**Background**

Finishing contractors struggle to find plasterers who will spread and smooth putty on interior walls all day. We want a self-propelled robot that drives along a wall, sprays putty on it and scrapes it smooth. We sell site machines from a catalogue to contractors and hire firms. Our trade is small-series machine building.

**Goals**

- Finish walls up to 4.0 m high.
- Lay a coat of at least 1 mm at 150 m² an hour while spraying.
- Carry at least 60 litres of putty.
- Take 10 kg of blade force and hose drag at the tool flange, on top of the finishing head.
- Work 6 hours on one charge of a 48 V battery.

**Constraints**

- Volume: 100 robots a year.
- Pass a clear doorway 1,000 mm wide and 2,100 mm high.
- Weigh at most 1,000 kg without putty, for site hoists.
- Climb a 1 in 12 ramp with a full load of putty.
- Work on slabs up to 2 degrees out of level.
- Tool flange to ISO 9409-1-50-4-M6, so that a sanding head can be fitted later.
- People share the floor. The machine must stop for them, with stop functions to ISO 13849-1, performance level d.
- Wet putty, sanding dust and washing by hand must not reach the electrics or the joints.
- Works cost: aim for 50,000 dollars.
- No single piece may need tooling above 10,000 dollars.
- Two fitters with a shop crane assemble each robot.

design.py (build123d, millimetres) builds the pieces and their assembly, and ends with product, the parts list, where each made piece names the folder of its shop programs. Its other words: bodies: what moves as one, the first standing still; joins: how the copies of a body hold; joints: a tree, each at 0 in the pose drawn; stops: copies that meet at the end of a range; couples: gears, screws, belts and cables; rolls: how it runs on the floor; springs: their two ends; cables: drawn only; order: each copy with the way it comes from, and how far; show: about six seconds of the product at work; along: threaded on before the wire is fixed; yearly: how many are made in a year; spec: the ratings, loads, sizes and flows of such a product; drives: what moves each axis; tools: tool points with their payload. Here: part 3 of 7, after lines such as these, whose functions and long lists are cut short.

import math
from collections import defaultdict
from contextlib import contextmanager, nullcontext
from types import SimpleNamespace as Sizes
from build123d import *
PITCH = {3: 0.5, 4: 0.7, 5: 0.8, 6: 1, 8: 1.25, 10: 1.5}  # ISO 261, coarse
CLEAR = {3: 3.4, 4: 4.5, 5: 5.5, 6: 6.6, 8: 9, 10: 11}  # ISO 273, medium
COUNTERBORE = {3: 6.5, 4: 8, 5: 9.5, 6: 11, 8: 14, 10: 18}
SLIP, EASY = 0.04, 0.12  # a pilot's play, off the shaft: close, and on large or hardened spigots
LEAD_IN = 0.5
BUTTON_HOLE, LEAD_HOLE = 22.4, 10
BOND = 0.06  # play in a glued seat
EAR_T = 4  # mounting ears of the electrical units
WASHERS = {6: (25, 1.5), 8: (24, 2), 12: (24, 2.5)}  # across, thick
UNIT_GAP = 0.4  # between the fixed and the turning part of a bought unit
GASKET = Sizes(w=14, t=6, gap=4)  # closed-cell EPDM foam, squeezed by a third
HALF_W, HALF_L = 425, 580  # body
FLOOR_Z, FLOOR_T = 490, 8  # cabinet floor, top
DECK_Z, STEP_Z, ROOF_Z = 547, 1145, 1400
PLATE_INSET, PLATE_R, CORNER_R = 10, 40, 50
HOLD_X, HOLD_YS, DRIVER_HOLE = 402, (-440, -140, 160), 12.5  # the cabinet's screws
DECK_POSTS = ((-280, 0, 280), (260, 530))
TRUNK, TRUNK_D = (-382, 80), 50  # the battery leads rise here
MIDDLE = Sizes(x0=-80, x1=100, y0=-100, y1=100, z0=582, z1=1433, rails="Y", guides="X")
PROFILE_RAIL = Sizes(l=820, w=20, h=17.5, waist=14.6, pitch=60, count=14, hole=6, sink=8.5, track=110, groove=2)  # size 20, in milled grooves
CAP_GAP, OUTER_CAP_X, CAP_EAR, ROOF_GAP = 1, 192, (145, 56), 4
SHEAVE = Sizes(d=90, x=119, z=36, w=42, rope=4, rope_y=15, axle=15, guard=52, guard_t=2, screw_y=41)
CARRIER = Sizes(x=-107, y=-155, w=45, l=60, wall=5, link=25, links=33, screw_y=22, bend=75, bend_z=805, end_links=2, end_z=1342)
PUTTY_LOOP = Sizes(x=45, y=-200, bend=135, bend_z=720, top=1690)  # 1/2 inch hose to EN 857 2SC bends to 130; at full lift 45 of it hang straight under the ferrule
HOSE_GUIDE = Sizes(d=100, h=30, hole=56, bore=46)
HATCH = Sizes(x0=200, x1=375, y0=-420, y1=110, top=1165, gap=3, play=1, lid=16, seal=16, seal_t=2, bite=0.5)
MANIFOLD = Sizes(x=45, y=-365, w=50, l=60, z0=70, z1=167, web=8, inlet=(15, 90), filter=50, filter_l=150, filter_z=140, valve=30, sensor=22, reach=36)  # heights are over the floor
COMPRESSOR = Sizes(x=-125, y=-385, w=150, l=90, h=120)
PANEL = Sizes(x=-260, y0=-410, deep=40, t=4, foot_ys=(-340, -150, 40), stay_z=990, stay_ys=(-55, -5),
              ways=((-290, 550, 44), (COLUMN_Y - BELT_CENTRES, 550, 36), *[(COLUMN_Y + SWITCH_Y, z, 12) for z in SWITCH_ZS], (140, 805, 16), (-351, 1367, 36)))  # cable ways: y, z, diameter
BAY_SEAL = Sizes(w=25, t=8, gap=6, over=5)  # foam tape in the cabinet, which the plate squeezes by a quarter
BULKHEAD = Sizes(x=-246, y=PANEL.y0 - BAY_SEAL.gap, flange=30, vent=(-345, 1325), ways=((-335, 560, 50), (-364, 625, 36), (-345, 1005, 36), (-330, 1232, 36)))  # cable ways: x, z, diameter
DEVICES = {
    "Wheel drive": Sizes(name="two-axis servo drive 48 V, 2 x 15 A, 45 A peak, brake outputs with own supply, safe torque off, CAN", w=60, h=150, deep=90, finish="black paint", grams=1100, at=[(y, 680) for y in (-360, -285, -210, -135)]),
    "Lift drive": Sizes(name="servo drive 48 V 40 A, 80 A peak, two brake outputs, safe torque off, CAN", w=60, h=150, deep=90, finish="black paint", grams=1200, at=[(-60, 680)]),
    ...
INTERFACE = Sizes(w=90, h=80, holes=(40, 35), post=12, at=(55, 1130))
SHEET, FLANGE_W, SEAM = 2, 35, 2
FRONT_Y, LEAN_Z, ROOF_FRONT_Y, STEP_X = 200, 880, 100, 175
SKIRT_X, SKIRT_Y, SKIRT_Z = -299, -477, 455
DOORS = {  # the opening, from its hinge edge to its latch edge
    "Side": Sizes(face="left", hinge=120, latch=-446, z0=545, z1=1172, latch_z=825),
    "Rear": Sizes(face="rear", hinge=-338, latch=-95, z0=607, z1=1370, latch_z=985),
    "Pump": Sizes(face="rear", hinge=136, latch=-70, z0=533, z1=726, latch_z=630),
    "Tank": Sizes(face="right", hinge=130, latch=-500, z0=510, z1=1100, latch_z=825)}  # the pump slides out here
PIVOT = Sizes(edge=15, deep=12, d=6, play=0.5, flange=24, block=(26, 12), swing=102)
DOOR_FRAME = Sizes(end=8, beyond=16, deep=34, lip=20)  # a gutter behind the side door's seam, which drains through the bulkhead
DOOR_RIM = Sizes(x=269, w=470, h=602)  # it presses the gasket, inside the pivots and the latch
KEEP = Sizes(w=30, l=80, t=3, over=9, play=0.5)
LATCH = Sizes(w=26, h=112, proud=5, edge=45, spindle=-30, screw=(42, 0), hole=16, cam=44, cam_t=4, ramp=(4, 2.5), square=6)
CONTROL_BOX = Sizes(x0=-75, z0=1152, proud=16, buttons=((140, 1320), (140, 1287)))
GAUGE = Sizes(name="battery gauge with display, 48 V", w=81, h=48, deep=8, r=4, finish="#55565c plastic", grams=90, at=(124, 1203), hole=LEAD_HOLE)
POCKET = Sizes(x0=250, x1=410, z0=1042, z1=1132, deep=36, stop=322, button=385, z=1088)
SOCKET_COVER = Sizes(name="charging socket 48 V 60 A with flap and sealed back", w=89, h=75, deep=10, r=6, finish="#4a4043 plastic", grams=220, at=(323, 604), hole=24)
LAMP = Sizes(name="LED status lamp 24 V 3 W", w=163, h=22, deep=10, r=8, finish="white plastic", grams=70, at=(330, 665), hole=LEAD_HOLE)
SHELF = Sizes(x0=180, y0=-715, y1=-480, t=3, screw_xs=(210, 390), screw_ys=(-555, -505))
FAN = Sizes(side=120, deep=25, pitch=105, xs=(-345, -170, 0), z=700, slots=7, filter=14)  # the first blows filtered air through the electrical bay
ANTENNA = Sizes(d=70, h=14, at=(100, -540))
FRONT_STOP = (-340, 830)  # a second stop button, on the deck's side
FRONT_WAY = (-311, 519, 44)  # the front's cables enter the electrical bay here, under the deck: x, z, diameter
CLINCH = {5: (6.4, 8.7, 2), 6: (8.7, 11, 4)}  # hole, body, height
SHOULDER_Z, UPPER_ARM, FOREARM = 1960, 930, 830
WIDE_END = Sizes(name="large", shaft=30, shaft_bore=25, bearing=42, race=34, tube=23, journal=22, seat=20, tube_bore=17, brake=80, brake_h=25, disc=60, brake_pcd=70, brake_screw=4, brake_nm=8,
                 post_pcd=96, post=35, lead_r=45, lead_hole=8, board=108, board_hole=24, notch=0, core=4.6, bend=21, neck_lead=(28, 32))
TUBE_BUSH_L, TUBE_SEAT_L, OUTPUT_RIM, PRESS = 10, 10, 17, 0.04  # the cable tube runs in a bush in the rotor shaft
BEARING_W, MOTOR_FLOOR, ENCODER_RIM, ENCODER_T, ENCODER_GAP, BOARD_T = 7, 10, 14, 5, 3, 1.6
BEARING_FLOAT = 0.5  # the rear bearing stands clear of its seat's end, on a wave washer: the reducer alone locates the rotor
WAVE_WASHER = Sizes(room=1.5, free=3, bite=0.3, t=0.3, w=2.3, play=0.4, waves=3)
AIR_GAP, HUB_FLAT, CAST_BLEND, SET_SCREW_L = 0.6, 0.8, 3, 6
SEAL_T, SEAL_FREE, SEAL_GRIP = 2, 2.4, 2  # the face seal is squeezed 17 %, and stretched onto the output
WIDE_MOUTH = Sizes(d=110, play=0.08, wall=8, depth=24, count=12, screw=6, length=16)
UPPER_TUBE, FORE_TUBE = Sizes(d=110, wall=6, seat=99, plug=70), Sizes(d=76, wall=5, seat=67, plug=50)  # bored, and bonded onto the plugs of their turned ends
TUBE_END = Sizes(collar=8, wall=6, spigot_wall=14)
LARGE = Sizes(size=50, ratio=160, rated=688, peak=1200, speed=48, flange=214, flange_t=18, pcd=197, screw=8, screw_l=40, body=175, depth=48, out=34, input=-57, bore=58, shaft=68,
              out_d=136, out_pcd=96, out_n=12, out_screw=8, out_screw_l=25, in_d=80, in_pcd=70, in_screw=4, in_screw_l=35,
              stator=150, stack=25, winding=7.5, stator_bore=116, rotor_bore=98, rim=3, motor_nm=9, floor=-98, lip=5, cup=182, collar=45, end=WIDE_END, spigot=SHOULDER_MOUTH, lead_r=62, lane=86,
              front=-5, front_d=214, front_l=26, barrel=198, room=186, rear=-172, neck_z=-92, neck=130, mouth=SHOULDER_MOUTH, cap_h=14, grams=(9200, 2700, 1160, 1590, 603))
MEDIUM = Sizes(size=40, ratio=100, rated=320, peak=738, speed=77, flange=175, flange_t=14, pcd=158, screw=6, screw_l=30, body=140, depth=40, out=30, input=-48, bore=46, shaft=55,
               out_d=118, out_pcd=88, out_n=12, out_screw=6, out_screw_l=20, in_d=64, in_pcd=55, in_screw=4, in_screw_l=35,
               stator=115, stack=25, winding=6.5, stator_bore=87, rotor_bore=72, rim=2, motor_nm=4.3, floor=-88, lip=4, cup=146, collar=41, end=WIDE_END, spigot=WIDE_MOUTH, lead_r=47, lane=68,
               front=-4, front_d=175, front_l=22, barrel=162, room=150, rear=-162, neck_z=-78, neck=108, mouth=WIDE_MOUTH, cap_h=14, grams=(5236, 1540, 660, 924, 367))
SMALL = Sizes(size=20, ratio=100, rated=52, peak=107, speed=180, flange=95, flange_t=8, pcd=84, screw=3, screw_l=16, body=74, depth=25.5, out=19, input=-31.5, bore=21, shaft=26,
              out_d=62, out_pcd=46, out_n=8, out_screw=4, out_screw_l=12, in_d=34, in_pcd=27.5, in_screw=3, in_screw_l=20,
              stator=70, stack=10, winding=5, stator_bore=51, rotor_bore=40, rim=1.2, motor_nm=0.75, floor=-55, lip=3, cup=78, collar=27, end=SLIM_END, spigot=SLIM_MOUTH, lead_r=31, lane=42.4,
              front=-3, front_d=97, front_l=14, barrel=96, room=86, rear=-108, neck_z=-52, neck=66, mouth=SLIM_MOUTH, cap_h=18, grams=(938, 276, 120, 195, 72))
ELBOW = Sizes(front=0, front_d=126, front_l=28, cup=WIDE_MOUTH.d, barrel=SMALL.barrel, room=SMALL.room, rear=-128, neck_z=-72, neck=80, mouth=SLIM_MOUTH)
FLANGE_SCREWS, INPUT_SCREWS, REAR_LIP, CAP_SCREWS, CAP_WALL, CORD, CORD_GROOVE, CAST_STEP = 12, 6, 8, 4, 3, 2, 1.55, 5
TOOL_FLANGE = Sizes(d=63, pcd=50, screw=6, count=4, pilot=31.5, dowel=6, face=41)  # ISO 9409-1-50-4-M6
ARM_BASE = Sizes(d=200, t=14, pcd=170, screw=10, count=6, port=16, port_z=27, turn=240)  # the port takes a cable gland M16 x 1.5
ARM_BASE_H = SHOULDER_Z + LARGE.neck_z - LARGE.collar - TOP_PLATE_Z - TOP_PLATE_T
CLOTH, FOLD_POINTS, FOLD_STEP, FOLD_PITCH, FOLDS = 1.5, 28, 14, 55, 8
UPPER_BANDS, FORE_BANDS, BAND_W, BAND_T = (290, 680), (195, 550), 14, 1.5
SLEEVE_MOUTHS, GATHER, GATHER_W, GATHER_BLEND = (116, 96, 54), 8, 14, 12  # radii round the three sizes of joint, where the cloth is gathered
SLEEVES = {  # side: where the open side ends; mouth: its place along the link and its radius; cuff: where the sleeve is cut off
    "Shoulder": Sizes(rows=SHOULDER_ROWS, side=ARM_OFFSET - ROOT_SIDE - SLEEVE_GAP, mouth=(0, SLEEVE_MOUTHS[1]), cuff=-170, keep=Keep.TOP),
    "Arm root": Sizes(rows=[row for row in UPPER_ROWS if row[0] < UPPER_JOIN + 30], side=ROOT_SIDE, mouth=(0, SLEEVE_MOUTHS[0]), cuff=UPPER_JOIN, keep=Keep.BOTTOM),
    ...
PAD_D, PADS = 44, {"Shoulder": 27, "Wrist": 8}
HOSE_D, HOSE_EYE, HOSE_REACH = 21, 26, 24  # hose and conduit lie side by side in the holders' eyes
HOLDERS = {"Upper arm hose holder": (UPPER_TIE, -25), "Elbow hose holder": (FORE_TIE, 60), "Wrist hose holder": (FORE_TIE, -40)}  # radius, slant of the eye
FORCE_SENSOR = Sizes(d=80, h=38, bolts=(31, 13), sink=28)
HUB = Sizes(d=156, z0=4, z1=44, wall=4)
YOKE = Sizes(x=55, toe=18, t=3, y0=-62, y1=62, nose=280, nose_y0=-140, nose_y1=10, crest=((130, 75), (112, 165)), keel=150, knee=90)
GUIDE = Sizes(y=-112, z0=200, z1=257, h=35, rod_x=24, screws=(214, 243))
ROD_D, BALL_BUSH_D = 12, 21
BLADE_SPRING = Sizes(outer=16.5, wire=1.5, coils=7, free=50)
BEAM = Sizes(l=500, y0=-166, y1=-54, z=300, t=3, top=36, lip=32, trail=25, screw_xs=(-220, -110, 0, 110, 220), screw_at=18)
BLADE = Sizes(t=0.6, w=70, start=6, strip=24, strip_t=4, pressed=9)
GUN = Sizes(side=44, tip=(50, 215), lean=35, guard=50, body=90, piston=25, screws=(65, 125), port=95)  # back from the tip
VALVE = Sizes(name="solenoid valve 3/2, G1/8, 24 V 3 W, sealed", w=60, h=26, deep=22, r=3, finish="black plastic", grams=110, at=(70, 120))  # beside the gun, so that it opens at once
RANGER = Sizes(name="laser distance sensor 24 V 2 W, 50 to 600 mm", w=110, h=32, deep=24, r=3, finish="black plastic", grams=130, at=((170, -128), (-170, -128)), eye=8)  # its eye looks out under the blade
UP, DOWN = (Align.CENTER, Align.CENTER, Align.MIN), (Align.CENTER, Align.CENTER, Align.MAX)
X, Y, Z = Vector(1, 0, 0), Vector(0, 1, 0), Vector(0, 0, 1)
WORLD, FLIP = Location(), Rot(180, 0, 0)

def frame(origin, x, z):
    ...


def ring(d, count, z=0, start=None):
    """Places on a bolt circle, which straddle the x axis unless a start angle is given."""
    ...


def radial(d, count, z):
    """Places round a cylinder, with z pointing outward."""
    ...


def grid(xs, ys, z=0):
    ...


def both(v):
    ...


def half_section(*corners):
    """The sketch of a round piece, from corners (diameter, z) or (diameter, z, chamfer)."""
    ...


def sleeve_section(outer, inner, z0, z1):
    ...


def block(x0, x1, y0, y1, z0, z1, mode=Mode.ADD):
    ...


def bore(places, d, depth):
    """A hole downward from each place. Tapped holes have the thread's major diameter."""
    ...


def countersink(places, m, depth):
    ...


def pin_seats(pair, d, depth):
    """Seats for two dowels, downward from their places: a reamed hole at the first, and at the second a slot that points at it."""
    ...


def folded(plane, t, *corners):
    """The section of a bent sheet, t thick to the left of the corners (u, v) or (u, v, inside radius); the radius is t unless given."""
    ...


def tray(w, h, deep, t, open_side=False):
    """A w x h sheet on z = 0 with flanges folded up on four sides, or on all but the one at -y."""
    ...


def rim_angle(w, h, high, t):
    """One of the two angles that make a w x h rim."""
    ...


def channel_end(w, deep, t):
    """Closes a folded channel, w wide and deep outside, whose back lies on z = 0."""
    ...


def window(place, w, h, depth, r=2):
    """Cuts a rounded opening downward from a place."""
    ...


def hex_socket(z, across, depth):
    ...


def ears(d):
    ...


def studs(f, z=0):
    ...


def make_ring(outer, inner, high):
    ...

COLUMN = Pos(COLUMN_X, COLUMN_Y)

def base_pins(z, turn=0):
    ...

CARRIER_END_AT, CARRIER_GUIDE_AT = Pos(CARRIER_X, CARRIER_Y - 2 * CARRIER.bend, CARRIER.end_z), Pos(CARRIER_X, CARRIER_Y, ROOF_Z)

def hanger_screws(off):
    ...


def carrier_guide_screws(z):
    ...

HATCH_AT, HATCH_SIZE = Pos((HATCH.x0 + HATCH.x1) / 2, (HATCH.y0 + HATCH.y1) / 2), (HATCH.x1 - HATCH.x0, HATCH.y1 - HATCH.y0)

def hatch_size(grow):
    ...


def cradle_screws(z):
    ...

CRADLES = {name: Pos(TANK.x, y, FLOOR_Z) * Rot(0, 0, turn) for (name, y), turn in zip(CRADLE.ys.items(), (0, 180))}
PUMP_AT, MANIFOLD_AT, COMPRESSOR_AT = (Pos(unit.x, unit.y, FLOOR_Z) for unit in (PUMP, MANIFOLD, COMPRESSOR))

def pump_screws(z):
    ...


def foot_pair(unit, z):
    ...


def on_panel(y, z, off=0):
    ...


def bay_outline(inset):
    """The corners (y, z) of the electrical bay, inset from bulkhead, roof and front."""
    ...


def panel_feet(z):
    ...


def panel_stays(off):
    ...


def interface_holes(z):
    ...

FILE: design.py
def make_electrical_plate():
    p, outline = PANEL, bay_outline(BAY_SEAL.gap)
    with BuildPart() as plate:
        extrude(folded(Plane.XY.offset(FLOOR_Z + 2 * p.t), p.t, (p.x - p.deep, p.y0), (p.x, p.y0), (p.x, FRONT_Y)), amount=ROOF_Z - FLOOR_Z, dir=Z)
        extrude(folded(Plane.XZ.offset(-p.y0 - 2 * p.t), p.t, (p.x - p.deep, FLOOR_Z), (p.x, FLOOR_Z), (p.x, ROOF_Z)), amount=FRONT_Y - p.y0, dir=Y)
        with BuildSketch(Plane.YZ.offset(p.x)):
            Polygon(*outline, align=None)
        extrude(amount=2 * p.deep, both=True, mode=Mode.INTERSECT)
        bore([on_panel(*at) * ear for d in DEVICES.values() for at in d.at for ear in ears(d)], 4, EAR_T + p.t)
        bore(hanger_screws(0), 4, p.t)
        bore([on_panel(*INTERFACE.at) * hole for hole in interface_holes(0)], 3, p.t)
        for y, z, d in p.ways:
            bore([on_panel(y, z)], d, p.t)
        bore(panel_stays(0), CLEAR[5], p.t)
        bore(panel_feet(FLOOR_Z + p.t), CLEAR[6], p.t)
    return plate.part


def make_bay_seal():
    with BuildPart() as seal:
        with BuildSketch(Plane.YZ.offset(PANEL.x + BAY_SEAL.over)):
            Polygon(*bay_outline(0), *bay_outline(BAY_SEAL.t)[::-1], align=None)
        extrude(amount=BAY_SEAL.w, dir=-X)
    return seal.part


def make_interface_board():
    with BuildPart() as board:
        with BuildSketch():
            RectangleRounded(INTERFACE.w, INTERFACE.h, 3)
        extrude(amount=BOARD_T)
        bore(interface_holes(BOARD_T), 3.2, BOARD_T)
    return board.part


def floor_screws(z):
    z -= FLOOR_Z
    return ([c * p for c in CRADLES.values() for p in cradle_screws(z)] + [PUMP_AT * p for p in pump_screws(z)] + [MANIFOLD_AT * p for p in foot_pair(MANIFOLD, z)]
            + [COMPRESSOR_AT * p for p in foot_pair(COMPRESSOR, z)] + panel_feet(z + FLOOR_Z))


# ---------------------------------------------------------------- cabinet
def on_rear(x, z, off=0):
    return frame((x, -HALF_L - off, z), X, -Y)


def front_y(z):
    return FRONT_Y - (FRONT_Y - ROOF_FRONT_Y) * (z - LEAN_Z) / (ROOF_Z - LEAN_Z)


def door_frame(d):
    """The middle of the opening's hinge edge: z points outward, x toward the latch."""
    toward, z, side = 1 if d.latch > d.hinge else -1, (d.z0 + d.z1) / 2, -1 if d.face == "left" else 1
    return frame((d.hinge, -HALF_L, z), X * toward, -Y) if d.face == "rear" else frame((side * HALF_W, d.hinge, z), Y * toward, X * side)


def opening(d):
    return abs(d.latch - d.hinge), d.z1 - d.z0


def latch_on(d):
    """On the door's face, upright; the cam points to x."""
    return Pos(opening(d)[0] - LATCH.edge, (d.latch_z - (d.z0 + d.z1) / 2) * way_of(door_frame(d), Y).Z)


def cut_doors(*faces):
    for d in DOORS.values():
        if d.face in faces:
            window(door_frame(d) * Pos(opening(d)[0] / 2, 0), *opening(d), SHEET, 1)


def lean_back(x0, x1, *between):
    """Cuts a side panel to the front's slope."""
    with BuildSketch(Plane.YZ.offset(x0)) as scrap:
        Polygon((FRONT_Y, LEAN_Z), *between, (ROOF_FRONT_Y, ROOF_Z), (FRONT_Y, ROOF_Z), align=None)
    extrude(scrap.sketch, amount=x1 - x0, dir=X, mode=Mode.SUBTRACT)


def hold_nuts(side):
    return grid([side * HOLD_X], HOLD_YS, FLOOR_Z + SHEET)


REAR_FITTINGS = {"Charging socket": SOCKET_COVER, "Status lamp": LAMP}
BOX_W, BOX_H = STEP_X - CONTROL_BOX.x0, ROOF_Z - CONTROL_BOX.z0
BOX_AT = on_rear(STEP_X - BOX_W / 2, ROOF_Z - BOX_H / 2, CONTROL_BOX.proud) * Rot(0, 180, 0)
POCKET_AT = on_rear((POCKET.x0 + POCKET.x1) / 2, (POCKET.z0 + POCKET.z1) / 2, -POCKET.deep - SHEET)
POCKET_SIZE = (POCKET.x1 - POCKET.x0, POCKET.z1 - POCKET.z0)


def drill_fitting(place, f):
    bore([place * p * FLIP for p in studs(f)], CLEAR[4], SHEET)
    bore([place], f.hole, SHEET)


def make_corner_panel():
    """The left side and the rear, in one sheet."""
    x, y, t = -HALF_W, -HALF_L, SHEET
    with BuildPart() as panel:
        extrude(folded(Plane.XY.offset(SKIRT_Z), t, (x, FRONT_Y), (x, y, CORNER_R - t), (-x, y)), amount=ROOF_Z - SKIRT_Z, dir=Z)
        block(x, x + t, SKIRT_Y, FRONT_Y, SKIRT_Z, FLOOR_Z + 2 * t, Mode.SUBTRACT)
        block(SKIRT_X, -x, y, y + t, SKIRT_Z, FLOOR_Z, Mode.SUBTRACT)
        block(STEP_X, -x, y, y + t, STEP_Z, ROOF_Z, Mode.SUBTRACT)
        extrude(folded(Plane.XZ.offset(-SKIRT_Y - 2 * t), t, (x, FLOOR_Z + 10), (x, FLOOR_Z), (x + FLANGE_W, FLOOR_Z)), amount=FRONT_Y - SKIRT_Y - 4 * t, dir=Y)
        lean_back(x, x + t)
        bore(hold_nuts(-1), CLINCH[6][0], t)
        bore([Pos(*TRUNK, FLOOR_Z + t)], TRUNK_D + 8, t)
        cut_doors("left", "rear")
        window(BOX_AT * Pos(0, 0, CONTROL_BOX.proud + t), BOX_W - 24, BOX_H - 24, t, 6)
        window(POCKET_AT * Pos(0, 0, POCKET.deep + t), *POCKET_SIZE, t, 3)
        for f in REAR_FITTINGS.values():
            drill_fitting(on_rear(*f.at), f)
    return panel.part


def shelf_screws(z):
    return grid(SHELF.screw_xs, SHELF.screw_ys, z)


def make_step_panel():
    """The right side, the step and the wall above it."""
    t, edge = SHEET, front_y(STEP_Z)
    with BuildPart() as panel:
        extrude(folded(Plane.XZ.offset(HALF_L - t), t, (HALF_W - FLANGE_W, FLOOR_Z), (HALF_W, FLOOR_Z), (HALF_W, STEP_Z), (STEP_X, STEP_Z), (STEP_X, ROOF_Z)), amount=HALF_L - t + FRONT_Y, dir=Y)
        lean_back(STEP_X - t, HALF_W, (edge, STEP_Z - 2 * t), (edge, STEP_Z + t))
        bore(hold_nuts(1), CLINCH[6][0], t)
        cut_doors("right")
        window(HATCH_AT * Pos(0, 0, STEP_Z), *hatch_size(HATCH.gap), t, HATCH.gap)
        bore(shelf_screws(STEP_Z), CLINCH[5][0], t)
    return panel.part


FRONT_STOP_AT = frame((FRONT_STOP[0], FRONT_Y, FRONT_STOP[1]), X, Y)
FRONT_WAY_AT = frame((FRONT_WAY[0], FRONT_Y, FRONT_WAY[1]), X, Y)
HOSE_GUIDE_AT = Pos(PUTTY_LOOP.x, PUTTY_LOOP.y, ROOF_Z)
FANS = [frame((x, FRONT_Y - SHEET, FAN.z), X, -Y) for x in FAN.xs]


def fan_screws(z):
    return [p * FLIP for p in grid(both(FAN.pitch / 2), both(FAN.pitch / 2), z)]


def cut_grille(place):
    """Slots and screw holes for a fan or a filter."""
    bore([place * p for p in fan_screws(-SHEET)], CLEAR[4], SHEET)
    for k in range(FAN.slots):
        y = 13 * (k - FAN.slots // 2)
        window(place * Pos(0, y), 2 * round(math.sqrt(56 ** 2 - y * y) - 3), 7, SHEET, 3)

def make_roof_panel():
    """The front and the roof."""
    t, c = SHEET, CARRIER
    with BuildPart() as panel:
        extrude(folded(Plane.YZ.offset(t - HALF_W), t, (FRONT_Y, FLOOR_Z + 2 * t), (FRONT_Y, LEAN_Z), (ROOF_FRONT_Y, ROOF_Z), (t - HALF_L, ROOF_Z)), amount=2 * (HALF_W - t), dir=X)
        with Locations(frame((STEP_X - t, front_y(STEP_Z - 2 * t), STEP_Z - 2 * t), X, Vector(0, ROOF_FRONT_Y - FRONT_Y, ROOF_Z - LEAN_Z))):
            Box(HALF_W, 20, ROOF_Z - STEP_Z + 30, align=(Align.MIN, Align.CENTER, Align.MIN), mode=Mode.SUBTRACT)
        block(STEP_X - t, HALF_W, -HALF_L, FRONT_Y, ROOF_Z - 20, ROOF_Z, Mode.SUBTRACT)
        with BuildSketch(Plane.XY.offset(ROOF_Z)):  # the round corner
            with Locations((t - HALF_W, t - HALF_L)):
                Rectangle(CORNER_R - t, CORNER_R - t, align=Align.MIN)
            with Locations((CORNER_R - HALF_W, CORNER_R - HALF_L)):
                Circle(CORNER_R - t, mode=Mode.SUBTRACT)
        extrude(amount=-t, mode=Mode.SUBTRACT)
        x0, x1 = MIDDLE.x0 - ROOF_GAP, SHEAVE.x + SHEAVE.guard + ROOF_GAP
        y0, y1 = MIDDLE.y0 - ROOF_GAP, MIDDLE.y1 + PROFILE_RAIL.h - PROFILE_RAIL.groove + ROOF_GAP
        window(COLUMN * Pos((x0 + x1) / 2, (y0 + y1) / 2, ROOF_Z), x1 - x0, y1 - y0, t, ROOF_GAP)
        window(CARRIER_GUIDE_AT, c.w + 10, c.l + 10, t, 4)
        bore([CARRIER_GUIDE_AT * p for p in carrier_guide_screws(0)], CLINCH[5][0], t)
        bore([HOSE_GUIDE_AT], HOSE_GUIDE.hole, t)
        bore([FRONT_STOP_AT], BUTTON_HOLE, t)
        bore([Pos(*ANTENNA.at, ROOF_Z)], 16.4, t)
        block(t - HALF_W, PANEL.x, FRONT_Y - t, FRONT_Y, FLOOR_Z, FLOOR_Z + 2 * t)  # along the electrical bay the front stands on the floor, in sealant
        bore([FRONT_WAY_AT], FRONT_WAY[2], t)
        for fan in FANS:
            cut_grille(fan)
    return panel.part


def on_bulkhead(x, z):
    return frame((x, BULKHEAD.y - SHEET, z), X, -Y)


SIDE_DOOR_AT, GUTTER_H = door_frame(DOORS["Side"]), opening(DOORS["Side"])[1] + 2 * DOOR_FRAME.beyond
DOOR_GASKET = (DOOR_RIM.w - SHEET + GASKET.w, DOOR_RIM.h - SHEET + GASKET.w)


def make_bulkhead():
    """The electrical bay's rear wall."""
    b, t, x, middle = BULKHEAD, SHEET, SHEET - HALF_W, SIDE_DOOR_AT.position.Z
    with BuildPart() as bulkhead:
        extrude(folded(Plane.XY.offset(FLOOR_Z), t, (b.x, b.y - b.flange), (b.x, b.y), (x, b.y)), amount=ROOF_Z - t - FLOOR_Z, dir=Z)
        with BuildSketch(Plane.XZ.offset(-b.y)):  # over the cabinet's foot flange
            Polygon((x, FLOOR_Z), (FLANGE_W - HALF_W, FLOOR_Z), (FLANGE_W - HALF_W, FLOOR_Z + t), (x + t, FLOOR_Z + t), (x, FLOOR_Z + 2 * t), align=None)
        extrude(amount=t, dir=-Y, mode=Mode.SUBTRACT)
        block(x, DOOR_FRAME.deep - t - HALF_W, b.y - t, b.y, middle - GUTTER_H / 2 + t, middle + GUTTER_H / 2 - t, Mode.SUBTRACT)
        for *at, d in b.ways:
            bore([on_bulkhead(*at)], d, t)
        cut_grille(on_bulkhead(*b.vent))
    return bulkhead.part


def make_door_frame():
    """A hat section behind the side door, from its hinge edge to the bulkhead."""
    f, t, y = DOOR_FRAME, SHEET, GUTTER_H / 2
    with BuildPart() as gutter:
        extrude(folded(Plane.YZ.offset(-f.end), t, (-y - f.lip, -2 * t), (-y, -2 * t), (-y, -f.deep), (y, -f.deep), (y, -2 * t), (y + f.lip, -2 * t)), amount=f.end + DOORS["Side"].hinge - BULKHEAD.y, dir=X)
        window(Pos(DOOR_RIM.x, 0, t - f.deep), *[side - 2 * GASKET.w for side in DOOR_GASKET], t)
    return gutter.part


def make_door_frame_end():
    return channel_end(GUTTER_H, DOOR_FRAME.deep - SHEET, SHEET)


def make_door_rim():
    return rim_angle(DOOR_RIM.w, DOOR_RIM.h, DOOR_FRAME.deep - 2 * SHEET - GASKET.gap, SHEET)


DECK_AT = frame((0, (FRONT_Y + HALF_L) / 2, DECK_Z), -X, -Z)


def make_deck_cover():
    with BuildPart() as deck:
        add(tray(2 * HALF_W, HALF_L - FRONT_Y, DECK_Z - FLOOR_Z, SHEET, open_side=True))
        bore([DECK_AT.inverse() * p for p in grid(*DECK_POSTS, DECK_Z)], CLEAR[5], SHEET)
    return deck.part


def make_control_box():
    local = BOX_AT.inverse()
    with BuildPart() as box:
        add(tray(BOX_W, BOX_H, CONTROL_BOX.proud, SHEET))
        bore([local * on_rear(*at, CONTROL_BOX.proud) for at in CONTROL_BOX.buttons], BUTTON_HOLE, SHEET)
        drill_fitting(local * on_rear(*GAUGE.at, CONTROL_BOX.proud), GAUGE)
    return box.part


def in_pocket(x):
    return on_rear(x, POCKET.z, -POCKET.deep)


def make_stop_pocket():
    with BuildPart() as pocket:
        add(tray(POCKET_SIZE[0] + 2 * SHEET, POCKET_SIZE[1] + 2 * SHEET, POCKET.deep, SHEET))
        bore([POCKET_AT.inverse() * in_pocket(x) for x in (POCKET.stop, POCKET.button)], BUTTON_HOLE, SHEET)
    return pocket.part


def pivots(d, inward=0):
    """On the door's top and bottom, z pointing into the door."""
    return [frame((SEAM + PIVOT.edge, side * (opening(d)[1] / 2 - SEAM - inward), -PIVOT.deep), X, -Y * side) for side in both(1)]


def latch_screws(z):
    return [Pos(0, y, z) * FLIP for y in LATCH.screw]


def make_door(d):
    (w, h), t = opening(d), SHEET
    with BuildPart() as door:
        y = h / 2 - SEAM
        extrude(folded(Plane.YZ.offset(SEAM), t, (y, -PIVOT.flange), (y, 0), (-y, 0), (-y, -PIVOT.flange)), amount=w - 2 * SEAM, dir=X)
        bore(pivots(d, t), PIVOT.d + 0.3, t)
        bore([latch_on(d) * p for p in latch_screws(-t)], CLEAR[4], t)
        bore([latch_on(d) * Pos(0, LATCH.spindle)], LATCH.hole + 0.4, t)
    return door.part


def make_pivot_block():
    """Welded behind the panel; the origin is on the door's edge, and x runs along the panel."""
    w, h = PIVOT.block
    with BuildPart() as lug:
        with Locations((0, 0, -PIVOT.play)):
            Box(w, 2 * (PIVOT.deep - SHEET), h, align=DOWN)
        bore([WORLD], 5, h + PIVOT.play)
    return lug.part


def make_pivot_screw():
    shoulder = SHEET + 2 * PIVOT.play
    with BuildPart() as screw:
        revolve(half_section((0, -shoulder - 9), (5, -shoulder - 9, 0.5), (5, -shoulder), (PIVOT.d, -shoulder), (PIVOT.d, 0), (10, 0), (10, 4.5, 0.5), (0, 4.5)), Axis.Z)
        extrude(hex_socket(4.5, 3, 2.5), amount=3, mode=Mode.SUBTRACT)
    return screw.part


def make_door_keep():
    with BuildPart() as keep:
        with BuildSketch():
            with Locations((-KEEP.over, 0)):
                RectangleRounded(KEEP.w, KEEP.l, 3, align=(Align.MIN, Align.CENTER))
        extrude(amount=-KEEP.t)
    return keep.part


def make_latch():
    h = LATCH
    with BuildPart() as latch:
        with BuildSketch():
            RectangleRounded(h.w, h.h, 6)
        extrude(amount=h.proud + 3)
        chamfer(latch.edges().group_by(Axis.Z)[-1], 1.5)
        with Locations((0, h.spindle)):
            Cylinder(h.hole / 2, SHEET + KEEP.t - 0.3, align=DOWN)
        bore([Pos(0, h.spindle, h.proud + 3)], 10 + UNIT_GAP, 20)
        bore(latch_screws(0), 4, 7)
    return latch.part


CAM_Z = -SHEET - KEEP.t - KEEP.play


def make_latch_handle():
    h = LATCH
    with BuildPart() as handle:
        revolve(half_section((0, CAM_Z), (10, CAM_Z), (10, h.proud + 6), (0, h.proud + 6)), Axis.Z)
        with BuildSketch(Plane.XY.offset(h.proud + 3 + UNIT_GAP)):
            with Locations((0, 30)):
                RectangleRounded(h.w - 10, 80, 5)
        extrude(amount=h.proud)
        with Locations((0, 0, CAM_Z)):
            Box(h.square, h.square, h.cam_t - 0.2, align=DOWN)
        bore([Pos(0, 0, CAM_Z - LATCH.cam_t) * FLIP], 4, 10)
    return handle.part


def make_latch_cam():
    h = LATCH
    with BuildPart() as cam:
        with BuildSketch(Plane.XY.offset(CAM_Z)):
            with Locations((h.cam / 2 - 5, 0)):
                SlotOverall(h.cam + 10, 18)
            Rectangle(h.square + SLIP, h.square + SLIP, mode=Mode.SUBTRACT)
        extrude(amount=-h.cam_t)
        face = cam.faces().sort_by(Axis.Z)[-1]
        chamfer(face.outer_wire().edges(), *h.ramp, reference=face)  # rides onto the keep, and draws the side door onto its gasket
    return cam.part


def make_shelf():
    s = SHELF
    with BuildPart() as shelf:
        with BuildSketch(Plane.XY.offset(STEP_Z)):
            with Locations((s.x0, s.y0)):
                RectangleRounded(HALF_W - s.x0, s.y1 - s.y0, 10, align=Align.MIN)
        extrude(amount=s.t)
        bore(shelf_screws(STEP_Z + s.t), CLEAR[5], s.t)
    return shelf.part


def make_clinch_nut(m):
    hole, body, high = CLINCH[m]
    with BuildPart() as nut:
        revolve(half_section((m, -0.9), (hole, -0.9), (hole, 0), (body, 0), (body, high), (m, high)), Axis.Z)
    return nut.part


def make_fan():
    f = FAN
    with BuildPart() as fan:
        with BuildSketch():
            RectangleRounded(f.side, f.side, 6)
            Circle(f.side / 2 - 3, mode=Mode.SUBTRACT)
            Circle(20)
        extrude(amount=f.deep)
        with Locations(*[p * Rot(40, 0, 0) for p in ring(f.side / 2 + 16, 7, f.deep / 2)]):
            Box(f.side / 2 - 19, 24, 2)
        bore(fan_screws(0), 4, 10)
    return fan.part


def make_outlet_filter():
    f = FAN
    with BuildPart() as housing:
        with BuildSketch():
            RectangleRounded(f.side, f.side, 6)
        extrude(amount=f.filter)
        for k in range(f.slots):  # louvres; the mat behind them is left out
            window(Pos(0, 13 * (k - f.slots // 2), f.filter), f.pitch - 10, 9, f.filter)
        bore(fan_screws(0), 4, 10)
    return housing.part


def make_antenna():
    a = ANTENNA
    with BuildPart() as antenna:
        revolve(half_section((0, -14), (16, -14), (16, 0), (a.d, 0), (a.d, a.h, 5), (0, a.h)), Axis.Z)
    return antenna.part


# ---------------------------------------------------------------- arm: what the joints buy
def rear_face(j):
    return j.floor - MOTOR_FLOOR


def bearing_front(j):
    return rear_face(j) + WAVE_WASHER.room + BEARING_W


def board_z(j):
    return rear_face(j) - j.end.post


def stack_z(j):
    return j.input - 5 - j.stack


def rotor_seat_end(j):
    return j.input + 4 - j.in_screw_l


def make_reducer(j):
    """Hollow strain wave unit: flexspline, circular spline and the outer ring of its crossed roller bearing."""
    with BuildPart() as case:
        revolve(half_section((j.shaft + 2 * UNIT_GAP, -j.depth), (j.body - SLIP, -j.depth, 0.8), (j.body - SLIP, 0), (j.flange, 0), (j.flange, j.flange_t, LEAD_IN), (j.body, j.flange_t),
                             (j.body, j.out - 2 - SEAL_T), (j.out_d + 2 * UNIT_GAP, j.out - 2 - SEAL_T), (j.out_d + 2 * UNIT_GAP, 2), (j.shaft + 2 * UNIT_GAP, 2)), Axis.Z)
        bore(ring(j.pcd, FLANGE_SCREWS, j.flange_t), CLEAR[j.screw], j.flange_t)
    return case.part


def make_reducer_output(j):
    with BuildPart() as disc:
        revolve(half_section((j.shaft + 2 * UNIT_GAP, 2.3), (j.out_d - SLIP, 2.3), (j.out_d - SLIP, j.out, LEAD_IN), (j.shaft + 2 * UNIT_GAP, j.out)), Axis.Z)
        bore(ring(j.out_pcd, j.out_n, j.out), j.out_screw, 1.6 * j.out_screw)
    return disc.part


def input_holes(j, z):
    return [place * FLIP for place in ring(j.in_pcd, INPUT_SCREWS, z)]


def make_wave_generator(j):
    with BuildPart() as shaft:
        revolve(half_section((j.bore, j.input), (j.in_d - SLIP, j.input, LEAD_IN), (j.in_d - SLIP, -j.depth - UNIT_GAP), (j.shaft, -j.depth - UNIT_GAP), (j.shaft, j.out + 1, LEAD_IN), (j.bore, j.out + 1)), Axis.Z)
        bore(input_holes(j, j.input), j.in_screw, 5)
    return shaft.part


def make_stator(j):
    low, high, outer, inner = stack_z(j), stack_z(j) + j.stack, j.stator - 2 * j.rim - 1.6, j.stator_bore + 2.6
    with BuildPart() as stator:
        revolve(half_section((j.stator_bore, low), (inner, low), (inner, low - j.winding, 1), (outer, low - j.winding, 1), (outer, low), (j.stator - BOND, low), (j.stator - BOND, high),
                             (outer, high), (outer, high + j.winding, 1), (inner, high + j.winding, 1), (inner, high), (j.stator_bore, high)), Axis.Z)
    return stator.part


def make_rotor(j):
    with BuildPart() as rotor:
        revolve(sleeve_section(j.stator_bore - 2 * AIR_GAP, j.rotor_bore, stack_z(j) - 2, stack_z(j) + j.stack + 2), Axis.Z)
    return rotor.part


def make_bearing_outer(end):
    return make_ring(end.bearing, end.race + 2 + UNIT_GAP, BEARING_W)


def make_bearing_inner(end):
    return make_ring(end.race + 2, end.shaft, BEARING_W)


def make_wave_washer(end):
    """Stands on the brake's face, z = 0, and presses on the bearing's outer ring only."""
    w = WAVE_WASHER
    r, swing, count = (end.bearing - w.play - w.w) / 2, (w.room + w.bite - w.t) / 2, 8 * w.waves
    with BuildPart() as washer:
        with BuildLine() as wave:
            Spline(*[(p * Pos(0, 0, swing * (1 - math.cos(math.pi * k / 4)))).position for k, p in enumerate(ring(2 * r, count, w.t / 2, 0))], periodic=True)
        with BuildSketch(Plane.XZ):
            with Locations((r, w.t / 2)):
                Rectangle(w.w, w.t)
        sweep(path=wave.line, binormal=wave.edge().moved(Pos(0, 0, 1)))
    return washer.part


def make_brake(end):
    """Magnet, springs and armature; z runs from the mounting face to the rear."""
    hub = end.shaft + 6 + 2 * UNIT_GAP
    with BuildPart() as brake:
        revolve(half_section((hub, 0), (end.brake, 0), (end.brake, end.brake_h, 1), (hub, end.brake_h), (hub, 6.2), (end.disc + 1, 6.2), (end.disc + 1, 2.8), (hub, 2.8)), Axis.Z)
        bore(ring(end.brake_pcd, 3, end.brake_h), CLEAR[end.brake_screw], end.brake_h)
    return brake.part


def make_brake_disc(end):
    hub = end.shaft + 6
    with BuildPart() as disc:
        revolve(half_section((end.shaft, 1), (hub, 1), (hub, 3), (end.disc, 3), (end.disc, 6), (hub, 6), (hub, end.brake_h - 1), (end.shaft, end.brake_h - 1)), Axis.Z)
        block(end.shaft / 2 - HUB_FLAT + SLIP, end.shaft / 2 + 1, -5.5, 5.5, 1, end.brake_h - 1)  # bears on the shaft's flat
    return disc.part


def set_screw_at(r):
    return Pos(r, 0, ENCODER_T / 2) * Rot(0, 90, 0)


def make_motor_ring(end):
    with BuildPart() as magnet:
        revolve(sleeve_section(end.shaft + ENCODER_RIM, end.shaft + SLIP, 0, ENCODER_T), Axis.Z)
        bore([set_screw_at((end.shaft + ENCODER_RIM) / 2)], 3, ENCODER_RIM / 2 + 1)
    return magnet.part


def make_output_ring(end):
    """Pressed onto the cable tube with retaining compound, up to its shoulder."""
    return make_ring(end.seat + OUTPUT_RIM, end.seat - PRESS, ENCODER_T)


def make_tube_bush(end):
    return make_ring(end.shaft_bore + PRESS, end.journal + BOND, TUBE_BUSH_L)


def make_set_screw():
    with BuildPart() as screw:
        revolve(half_section((0, -SET_SCREW_L), (3, -SET_SCREW_L, 0.35), (3, 0), (0, 0)), Axis.Z)
        extrude(hex_socket(0, 1.5, 2), amount=2, mode=Mode.SUBTRACT)
    return screw.part


def make_face_seal(j):
    return make_ring(j.out_d + 9, j.out_d - SEAL_GRIP, SEAL_FREE)


def o_ring_bore(j):
    return j.barrel - 23


def make_o_ring(j):
    with BuildPart() as o_ring:
        Torus((o_ring_bore(j) + CORD) / 2, CORD / 2)
    return o_ring.part


# ---------------------------------------------------------------- arm: turned pieces
def make_rotor_shaft(j):
    e, end = j.end, board_z(j) + ENCODER_GAP
    with BuildPart() as shaft:
        revolve(half_section((e.shaft_bore, end), (e.shaft - SLIP, end, LEAD_IN), (e.shaft - SLIP, bearing_front(j)), (e.race - 0.4, bearing_front(j)), (e.race - 0.4, rotor_seat_end(j)), (j.rotor_bore - BOND, rotor_seat_end(j), LEAD_IN),
                             (j.rotor_bore - BOND, j.input - 3), (j.rotor_bore + 6, j.input - 3), (j.rotor_bore + 6, j.input + 3), (j.in_d, j.input + 3, LEAD_IN), (j.in_d, j.input), (e.shaft_bore, j.input)), Axis.Z)
        bore(ring(j.in_pcd, INPUT_SCREWS, j.input), CLEAR[j.in_screw], j.input - rotor_seat_end(j))
        block(e.shaft / 2 - HUB_FLAT, e.shaft, *both(e.shaft), end, rear_face(j), Mode.SUBTRACT)
    return shaft.part


def motor_back(j):
    """The motor housing's rear face, with z pointing to the rear."""
    return Pos(0, 0, rear_face(j)) * FLIP


LEAD_ANGLE, HALL_ANGLE = 120, 155


def make_motor_housing(j):
    e, waist, seat, room = j.end, -j.depth - 1, j.stator + 8, j.stator - 2 * j.rim
    narrowing = [(j.cup - EASY, waist - 5), (seat, waist - 5)] if seat < j.cup else []
    with BuildPart() as housing:
        revolve(half_section((j.body, 0, LEAD_IN), (j.flange, 0), (j.flange, -j.lip), (j.cup - EASY, -j.lip), *narrowing, (min(seat, j.cup - EASY), rear_face(j), 1), (e.bearing + SLIP, rear_face(j), LEAD_IN),
                             *[(d, bearing_front(j) + BEARING_FLOAT) for d in (e.bearing + SLIP, e.bearing - 4)], (e.bearing - 4, j.floor), (room, j.floor), (room, stack_z(j)), (j.stator, stack_z(j)),
                             (j.stator, waist, LEAD_IN), (j.body, waist)), Axis.Z)
        bore(ring(j.pcd, FLANGE_SCREWS), CLEAR[j.screw], j.lip)
        bore([motor_back(j) * p for p in ring(e.brake_pcd, 3)], e.brake_screw, MOTOR_FLOOR)
        bore([motor_back(j) * p for p in ring(e.post_pcd, 3)], 3, MOTOR_FLOOR - 1.5)
        bore([motor_back(j) * Rot(0, 0, LEAD_ANGLE) * Pos(j.lead_r, 0, 0)], e.lead_hole, MOTOR_FLOOR)
    return housing.part


def out_screw_z(j):
    return j.out + j.out_screw_l - round(1.25 * j.out_screw)


def output_underside(j):
    """The corners that every output flange has toward the reducer: tube seat, room for the wave generator, pilot."""
    return ((j.end.seat + BOND, j.out + 2), (j.shaft + 3, j.out + 2), (j.shaft + 3, j.out), (j.out_d, j.out), (j.out_d, j.out - 2, LEAD_IN))


def drill_output_screws(j, top):
    bore(ring(j.out_pcd, j.out_n, top), CLEAR[j.out_screw], top - j.out)
    bore(ring(j.out_pcd, j.out_n, top), COUNTERBORE[j.out_screw], top - out_screw_z(j))


def make_output_flange(j):
    m = j.spigot
    top, pocket = j.collar + m.depth - 2, j.out_pcd - COUNTERBORE[j.out_screw] - 8
    with BuildPart() as flange:
        revolve(half_section(*output_underside(j), (m.d + 2 * m.wall + 2, j.out - 2), (m.d + 2 * m.wall + 2, j.collar), (m.d - m.play, j.collar), (m.d - m.play, top, 1),
                             (pocket, top), (pocket, j.out + 2 + TUBE_SEAT_L), (j.end.seat + BOND, j.out + 2 + TUBE_SEAT_L)), Axis.Z)
        drill_output_screws(j, top)
        bore(radial(m.d, m.count, j.collar + m.depth / 2), m.screw, m.length - m.wall + 3)
    return flange.part


def make_tool_flange():
    j, f = SMALL, TOOL_FLANGE
    with BuildPart() as flange:
        revolve(half_section(*output_underside(j), (j.body, j.out - 2), (j.body, f.face - 8), (f.d, f.face - 8), (f.d, f.face, LEAD_IN), (f.pilot, f.face, LEAD_IN), (f.pilot, f.face - 6), (j.end.seat + BOND, f.face - 6)), Axis.Z)
        drill_output_screws(j, f.face)
        bore(ring(f.pcd, f.count, f.face), f.screw, 15)
        bore([Pos(0, f.pcd / 2, f.face)], f.dowel, 8)
    return flange.part


def tube_end(j):
    return board_z(j) - BOARD_T - ENCODER_GAP - ENCODER_T


def cable_tube_corners(j):
    """Seat of the output's encoder ring, journal, shank, and seat in the output flange."""
    e, end, shank, shoulder = j.end, tube_end(j), board_z(j) + ENCODER_GAP + TUBE_BUSH_L + 2, j.out + 2
    return ((e.tube_bore, end), (e.seat, end, LEAD_IN), (e.seat, end + ENCODER_T), (e.journal, end + ENCODER_T), (e.journal, shank), (e.tube, shank),
            (e.tube, shoulder), (e.seat, shoulder), (e.seat, shoulder + TUBE_SEAT_L, LEAD_IN), (e.tube_bore, shoulder + TUBE_SEAT_L))


def make_cable_tube(j):
    with BuildPart() as tube:
        revolve(half_section(*cable_tube_corners(j)), Axis.Z)
    return tube.part


def lead_pads(end):
    """Where the cables from the joint's bore and from its neck are plugged to its board."""
    return (0, -2.1 * end.bend), end.neck_lead


def make_drive_board(end):
    with BuildPart() as board:
        with BuildSketch():
            Circle(end.board / 2)
            Circle(end.board_hole / 2, mode=Mode.SUBTRACT)
            if end.notch:  # the cable passes here from the neck
                with Locations((end.board / 2 - end.notch, 0)):
                    Rectangle(end.board, end.board, align=(Align.MIN, Align.CENTER), mode=Mode.SUBTRACT)
        extrude(amount=BOARD_T)
        bore(ring(end.post_pcd, 3, BOARD_T), 3.2, BOARD_T)
    return board.part


# ---------------------------------------------------------------- arm: castings, tubes and caps
def neck_of(t):
    """The face of a tee's neck: z points out of it, x along the barrel."""
    return frame((t.neck, 0, t.neck_z), Z, X)


def mouth_screws(m):
    """Sunk heads round a mouth whose face is at z = 0."""
    return radial(m.d + 2 * m.wall - 1.2, m.count, -m.depth / 2)


def cap_holes(t, z=0):
    return ring(t.barrel - 10, CAP_SCREWS, z)


def rear_of(t):
    return Pos(0, 0, t.rear) * FLIP


def tee_outside(t):
    blend = t.front - t.front_l
    with BuildPart() as tee:
        revolve(half_section((0, t.front), (t.front_d, t.front), (t.front_d, blend), (t.barrel, blend - 10), (t.barrel, t.rear), (0, t.rear)), Axis.Z)
        with Locations(neck_of(t)):
            Cylinder(t.mouth.d / 2 + t.mouth.wall, t.neck, align=DOWN)
    return tee.part


def tee_core(t):
    """The room as cast, with stock in the front mouth."""
    pilot, rear = t.cup - CAST_STEP, t.barrel - 28
    inner = t.front - (WIDE_MOUTH.depth + 4 if t is ELBOW else t.front_l - 4)
    with BuildPart() as core:
        revolve(half_section((0, t.front), (pilot, t.front), (pilot, inner), (t.room, inner - 5), (t.room, t.rear + REAR_LIP + 5), (rear, t.rear + REAR_LIP), (rear, t.rear), (0, t.rear)), Axis.Z)
        fillet(core.edges().filter_by(GeomType.CIRCLE).filter_by(lambda edge: abs(edge.radius - t.room / 2) < 0.01), CAST_BLEND)
        with Locations(neck_of(t)):
            Cylinder((t.mouth.d - CAST_STEP) / 2, t.neck, align=DOWN)
    return core.part


def front_bore_depth(t):
    return WIDE_MOUTH.depth if t is ELBOW else t.front_l + 2


def make_tee(t):
    """A joint's housing, or the elbow."""
    m = t.mouth
    with BuildPart() as tee:
        add(tee_outside(t))
        add(tee_core(t), mode=Mode.SUBTRACT)
        bore([Pos(0, 0, t.front)], t.cup, front_bore_depth(t))
        bore([neck_of(t)], m.d, m.depth)
        for mouth, d in ((Pos(0, 0, t.front), t.cup), (neck_of(t), m.d)):
            with Locations(mouth):
                Cone(d / 2, d / 2 + LEAD_IN, LEAD_IN, align=DOWN, mode=Mode.SUBTRACT)
        countersink([neck_of(t) * p for p in mouth_screws(m)], m.screw, m.wall + 1)
        if t is ELBOW:
            countersink(mouth_screws(WIDE_MOUTH), WIDE_MOUTH.screw, WIDE_MOUTH.wall + 1)
        else:
            bore(ring(t.pcd, FLANGE_SCREWS, t.front), t.screw, t.screw_l - t.flange_t - t.lip + 4 * PITCH[t.screw])
        bore([rear_of(t) * p for p in cap_holes(t)], 3, REAR_LIP + 1)
    return tee.part


def make_cap(j):
    with BuildPart() as cap:
        Cylinder(j.barrel / 2, j.cap_h, align=UP)
        fillet(cap.edges().sort_by(Axis.Z)[-1], 8)
        with Locations((0, 0, j.cap_h - CAP_WALL)):
            Cylinder(j.barrel / 2 - 14, j.cap_h, align=DOWN, mode=Mode.SUBTRACT)
        revolve(sleeve_section(o_ring_bore(j) + 5.2, o_ring_bore(j) - 0.6, 0, CORD_GROOVE), Axis.Z, mode=Mode.SUBTRACT)
        bore(cap_holes(j, j.cap_h), CLEAR[3], j.cap_h)
        bore(cap_holes(j, j.cap_h), COUNTERBORE[3], j.cap_h - 4)
    return cap.part


UPPER_TUBE.l = UPPER_ARM - LARGE.neck - MEDIUM.neck - 2 * TUBE_END.collar
FORE_TUBE.l = FOREARM - ELBOW.neck - SMALL.neck - 2 * TUBE_END.collar


def make_arm_tube(t):
    room, land = t.d - 2 * t.wall, t.plug + 2
    with BuildPart() as tube:
        revolve(half_section((t.seat, 0, LEAD_IN), (t.d, 0), (t.d, t.l), (t.seat, t.l, LEAD_IN), (t.seat, t.l - land), (room, t.l - land), (room, land), (t.seat, land)), Axis.Z)
    return tube.part


def make_tube_end(t, m):
    """Its spigot enters the mouth m, whose face is at z = 0; its plug is bonded into the tube t."""
    k, low = TUBE_END, 2 - m.depth
    top, room, hollow = k.collar + t.plug, t.seat - 2 * k.wall, m.d - 2 * k.spigot_wall
    with BuildPart() as end:
        revolve(half_section((room, -2), (hollow, -2), (hollow, low), (m.d - m.play, low, 1), (m.d - m.play, 0), (m.d + 2 * m.wall, 0), (m.d + 2 * m.wall, k.collar, 1), (t.seat - 2 * BOND, k.collar), (t.seat - 2 * BOND, top, 1), (room, top)), Axis.Z)
        bore(radial(m.d, m.count, -m.depth / 2), m.screw, k.spigot_wall + 1)
    return end.part


def base_port():
    return frame((LARGE.spigot.d / 2 + LARGE.spigot.wall, 0, ARM_BASE.port_z), Y, X)


def make_cable_gland():
    with BuildPart() as gland:
        revolve(half_section((0, -8), (ARM_BASE.port, -8, 0.7), (ARM_BASE.port, 0), (15.2, 0), (15.2, 5.5), (21.2, 5.5), (21.2, 19), (15.2, 25), (0, 25)), Axis.Z)
        extrude(hex_socket(0, 19, 0), amount=3.5)
        bore([Pos(0, 0, 25)], 2.2 * WIDE_END.core, 33)
    return gland.part


def make_arm_base():
    b, m, top = ARM_BASE, LARGE.spigot, ARM_BASE_H
    with BuildPart() as base:
        revolve(half_section((m.d - 8, 0), (b.d, 0), (b.d, b.t, 1), (m.d + 2 * m.wall, b.t, 3), (m.d + 2 * m.wall, top), (m.d, top, LEAD_IN), (m.d, top - m.depth), (m.d - 8, top - m.depth)), Axis.Z)
        bore(ring(b.pcd, b.count, b.t), CLEAR[b.screw], b.t)
        pin_seats(base_pins(b.t, -b.turn), 8, b.t)
        countersink([Pos(0, 0, top) * p for p in mouth_screws(m)], m.screw, m.wall + 1)
        bore([base_port()], b.port, m.d / 2)
    return base.part


# ---------------------------------------------------------------- arm: sleeves
def eased(rows):
    """Rows at even steps, on curves that pass through the given ones and never overshoot them."""
    spans = [math.hypot(b[0] - a[0], max(abs(v - u) for u, v in zip(a[1:4], b[1:4]))) for a, b in zip(rows, rows[1:])]
    rates = [[(v - u) / h for u, v in zip(a, b)] for a, b, h in zip(rows, rows[1:], spans)]
    slopes = [rates[0], *([2 * p * q / (p + q) if p * q > 0 else 0 for p, q in zip(a, b)] for a, b in zip(rates, rates[1:])), rates[-1]]
    out, count = [], max(round(sum(spans) / FOLD_STEP), 24)
    for i in (0, 0.4, *range(1, count), count - 0.4, count):
        s, k = i * sum(spans) / count, 0
        while k < len(spans) - 1 and s > spans[k]:
            s, k = s - spans[k], k + 1
        t, h = s / spans[k], spans[k]
        out.append([(1 + 2 * t) * (1 - t) ** 2 * a + t * (1 - t) ** 2 * h * p + t * t * (3 - 2 * t) * b + t * t * (t - 1) * h * q for a, b, p, q in zip(rows[k], rows[k + 1], slopes[k], slopes[k + 1])])
    return out


def sleeve_face(s, side, inset):
    """Half of a sleeve's skin, on the open side (1) or the closed one (-1) of its seam, with folds that wind along it."""
    fine, high = eased(s.rows), 4 if side > 0 else 3

    def point(k, t):
        row, run = fine[min(max(k, 0), len(fine) - 1)], k * FOLD_STEP / FOLD_PITCH
        wave = math.sin(FOLDS * t + run + 1.6 * math.sin(run + 2 * t))
        y, z = (row[1] + row[2]) / 2 + (row[2] - row[1]) / 2 * math.cos(t), math.sin(t) * (row[high] + row[5] * wave)
        gathered = s.side + GATHER * math.tanh((s.mouth[1] - math.hypot(row[0] - s.mouth[0], y)) / GATHER_W)
        return Vector(row[0], y, min(z, gathered) - max(GATHER_BLEND - abs(z - gathered), 0) ** 2 / (4 * GATHER_BLEND) if side > 0 else -z)

    def inward(k, t):
        normal = (point(k + 1, t) - point(k - 1, t)).cross(point(k, t + 0.01) - point(k, t - 0.01)).normalized() * side
        return Vector(normal.X, normal.Y, normal.Z * (1e-6 < t < math.pi - 1e-6))

    turns = [math.pi * i / FOLD_POINTS for i in range(FOLD_POINTS + 1)]
    sections = [Edge.make_spline([point(k, t) + inward(k, t) * inset for t in turns], parameters=turns) for k in range(len(fine))]
    return Shell.make_loft([Wire([section]) for section in sections]).face()


def make_sleeve(name, side):
    s = SLEEVES[name]
    outer, inner = sleeve_face(s, side, 0), sleeve_face(s, side, CLOTH)
    hems = [Face.make_surface_from_curves(a, b) for a, b in zip(outer.edges(), inner.edges())]
    with BuildPart() as half:
        add(Solid(Shell([outer, inner, *hems])).fix())
        if side > 0:
            split(bisect_by=Plane.XY.offset(s.side), keep=Keep.BOTTOM)
        split(bisect_by=Plane.YZ.offset(s.cuff), keep=s.keep)
    return half.part


def eye_of(name):
    tie, slant = HOLDERS[name]
    return Pos(tie + HOSE_REACH, 0) * Rot(slant, 0, 0)


def make_hose_holder(name):
    """A strap round the sleeve, with its buckle at -x and a twin eye at +x."""
    tie = HOLDERS[name][0]
    with BuildPart() as holder:
        with BuildSketch():
            Circle(tie + BAND_T)
            with Locations((tie + 4, 0), (-tie - 2, 0)):
                Rectangle(10, BAND_W)
            Circle(tie - 0.2, mode=Mode.SUBTRACT)
        extrude(amount=BAND_W / 2, both=True)
        with BuildSketch(Plane(eye_of(name))):
            SlotOverall(2 * HOSE_EYE + 8, HOSE_EYE + 8, rotation=90)
            SlotOverall(2 * HOSE_EYE, HOSE_EYE, rotation=90, mode=Mode.SUBTRACT)
        extrude(amount=BAND_W / 2, both=True)
    return holder.part


def make_sleeve_pad(name):
    with BuildPart() as pad:
        Cylinder(PAD_D / 2, PADS[name], align=UP)
    return pad.part

# ---------------------------------------------------------------- head
def sensor_bolts(z):
    return grid(both(FORCE_SENSOR.bolts[0]), both(FORCE_SENSOR.bolts[1]), z)


def make_force_sensor():
    s, f = FORCE_SENSOR, TOOL_FLANGE
    with BuildPart() as sensor:
        revolve(half_section((0, -4), (f.pilot - SLIP, -4, LEAD_IN), (f.pilot - SLIP, 0), (s.d, 0, 1), (s.d, s.h, 1), (0, s.h)), Axis.Z)  # ISO 9409-1-50-4-M6
        bore(ring(f.pcd, f.count, s.h), CLEAR[f.screw], s.h)
        bore(ring(f.pcd, f.count, s.h), COUNTERBORE[f.screw], s.sink)
        bore(sensor_bolts(s.h), 6, 14)
        with Locations((0, f.pcd / 2)):
            Cylinder((f.dowel - SLIP) / 2, 6, align=DOWN)
    return sensor.part


def make_head_hub():
    h = HUB
    with BuildPart() as hub:
        revolve(half_section((h.d - 2 * h.wall, h.z0), (h.d, h.z0, 1), (h.d, h.z1, 3), (24, h.z1), (24, FORCE_SENSOR.h), (h.d - 2 * h.wall, FORCE_SENSOR.h)), Axis.Z)
        bore(sensor_bolts(h.z1), CLEAR[6], h.z1 - FORCE_SENSOR.h)
    return hub.part


def on_cheek(side, y, z, off=0):
    return frame((side * (YOKE.x + off), y, z), Z, X * side)


def guide_screws(off):
    return [on_cheek(side, GUIDE.y, z, off) for side in both(1) for z in GUIDE.screws]


VALVE_AT = frame((YOKE.t - YOKE.x, *VALVE.at), Z, X)
GUN_AT = Pos(YOKE.x - YOKE.t - GUN.side / 2, *GUN.tip) * Rot(-GUN.lean, 0, 0)


def on_gun(back, off=0):
    return on_cheek(1, *tuple((GUN_AT * Pos(0, 0, -back)).position)[1:], off)


def gun_screws(off):
    return [on_gun(back, off) for back in GUN.screws]


def make_cheek(side):
    """One half of the head's frame; the left one (1) carries the gun."""
    k = YOKE
    corners = [(side * k.toe, HUB.z1), (side * k.x, HUB.z1), (side * k.x, k.nose)][::side]
    with BuildPart() as cheek:
        extrude(folded(Plane.XZ.offset(-k.nose_y0), k.t, *corners), amount=k.crest[0][0] - k.nose_y0, dir=Y)
        with BuildSketch(Plane.YZ) as outline:
            Polygon((k.y0, HUB.z1), (k.y1, HUB.z1), (k.y1, HUB.z1 + 12), *k.crest, (k.nose_y1, k.nose), (k.nose_y0, k.nose), (k.nose_y0, k.keel + 40), (k.y0, k.knee), align=None)
            fillet(outline.vertices().filter_by_position(Axis.Y, HUB.z1 + 20, k.nose + 1), 8)
        extrude(amount=k.x, both=True, mode=Mode.INTERSECT)
        bore(sensor_bolts(HUB.z1 + k.t), CLEAR[6], k.t)
        bore(guide_screws(0) + gun_screws(0), CLEAR[5], k.t)
        bore([on_gun(GUN.port)], 30, k.t)
        bore([VALVE_AT * p * FLIP for p in studs(VALVE)], CLEAR[4], k.t)
        bore([on_cheek(side, -74, 190)], 50, k.t)
    return cheek.part


def rod_places(z):
    return grid(both(GUIDE.rod_x), [GUIDE.y], z)


def make_rod_guide():
    g, x = GUIDE, YOKE.x - YOKE.t
    with BuildPart() as guide:
        block(-x, x, g.y - g.h / 2, g.y + g.h / 2, g.z0, g.z1)
        bore(rod_places(g.z1), BALL_BUSH_D, g.z1 - g.z0)
        bore(guide_screws(-YOKE.t), 5, 11)
    return guide.part


ROD_L, SPRING_SEAT = BEAM.z - GUIDE.z0, GUIDE.z1 + WASHERS[ROD_D][1]
ROD_ENDS = (FLIP, Pos(0, 0, ROD_L))


def make_blade_rod():
    with BuildPart() as rod:
        revolve(half_section((0, 0), (ROD_D - SLIP, 0, LEAD_IN), (ROD_D - SLIP, ROD_L, LEAD_IN), (0, ROD_L)), Axis.Z)
        bore(ROD_ENDS, 6, 18)
    return rod.part


def make_blade_spring():
    s = BLADE_SPRING
    return make_ring(s.outer, s.outer - 2 * s.wire, BEAM.z - SPRING_SEAT)


LIP_WAY = Vector(0, -math.cos(math.radians(BEAM.trail)), math.sin(math.radians(BEAM.trail)))
LIP = frame((0, BEAM.y1, BEAM.z + BEAM.top), -X, LIP_WAY.cross(X))  # the front edge of the beam's top: y runs down the blade, z out of its working face
RANGERS = [frame((*at, BEAM.z), -X, -Z) for at in RANGER.at]


def blade_screws(z):
    return grid(BEAM.screw_xs, [BEAM.screw_at], z)


def make_blade_beam():
    b = BEAM
    with BuildPart() as beam:
        tip = LIP.position + LIP_WAY * b.lip
        extrude(folded(Plane.YZ, b.t, (b.y0, b.z + 14), (b.y0, b.z), (b.y1, b.z), (b.y1, b.z + b.top), (tip.Y, tip.Z)), amount=b.l / 2, both=True)
        bore(rod_places(b.z + b.t), CLEAR[6], b.t)
        bore([LIP * p for p in blade_screws(0)], CLEAR[5], b.t)
        for place in RANGERS:
            bore([place * p * FLIP for p in studs(RANGER)], CLEAR[4], b.t)
            window(place * Pos(0, -RANGER.eye), 44, 12, b.t, 4)  # the sensor looks through here
    return beam.part


def make_strip(w, t):
    """The blade, or the strip that clamps it."""
    with BuildPart() as strip:
        with BuildSketch():
            with Locations((0, BLADE.start)):
                RectangleRounded(BEAM.l, w, 2, align=(Align.CENTER, Align.MIN))
        extrude(amount=t)
        bore(blade_screws(t), CLEAR[5], t)
    return strip.part
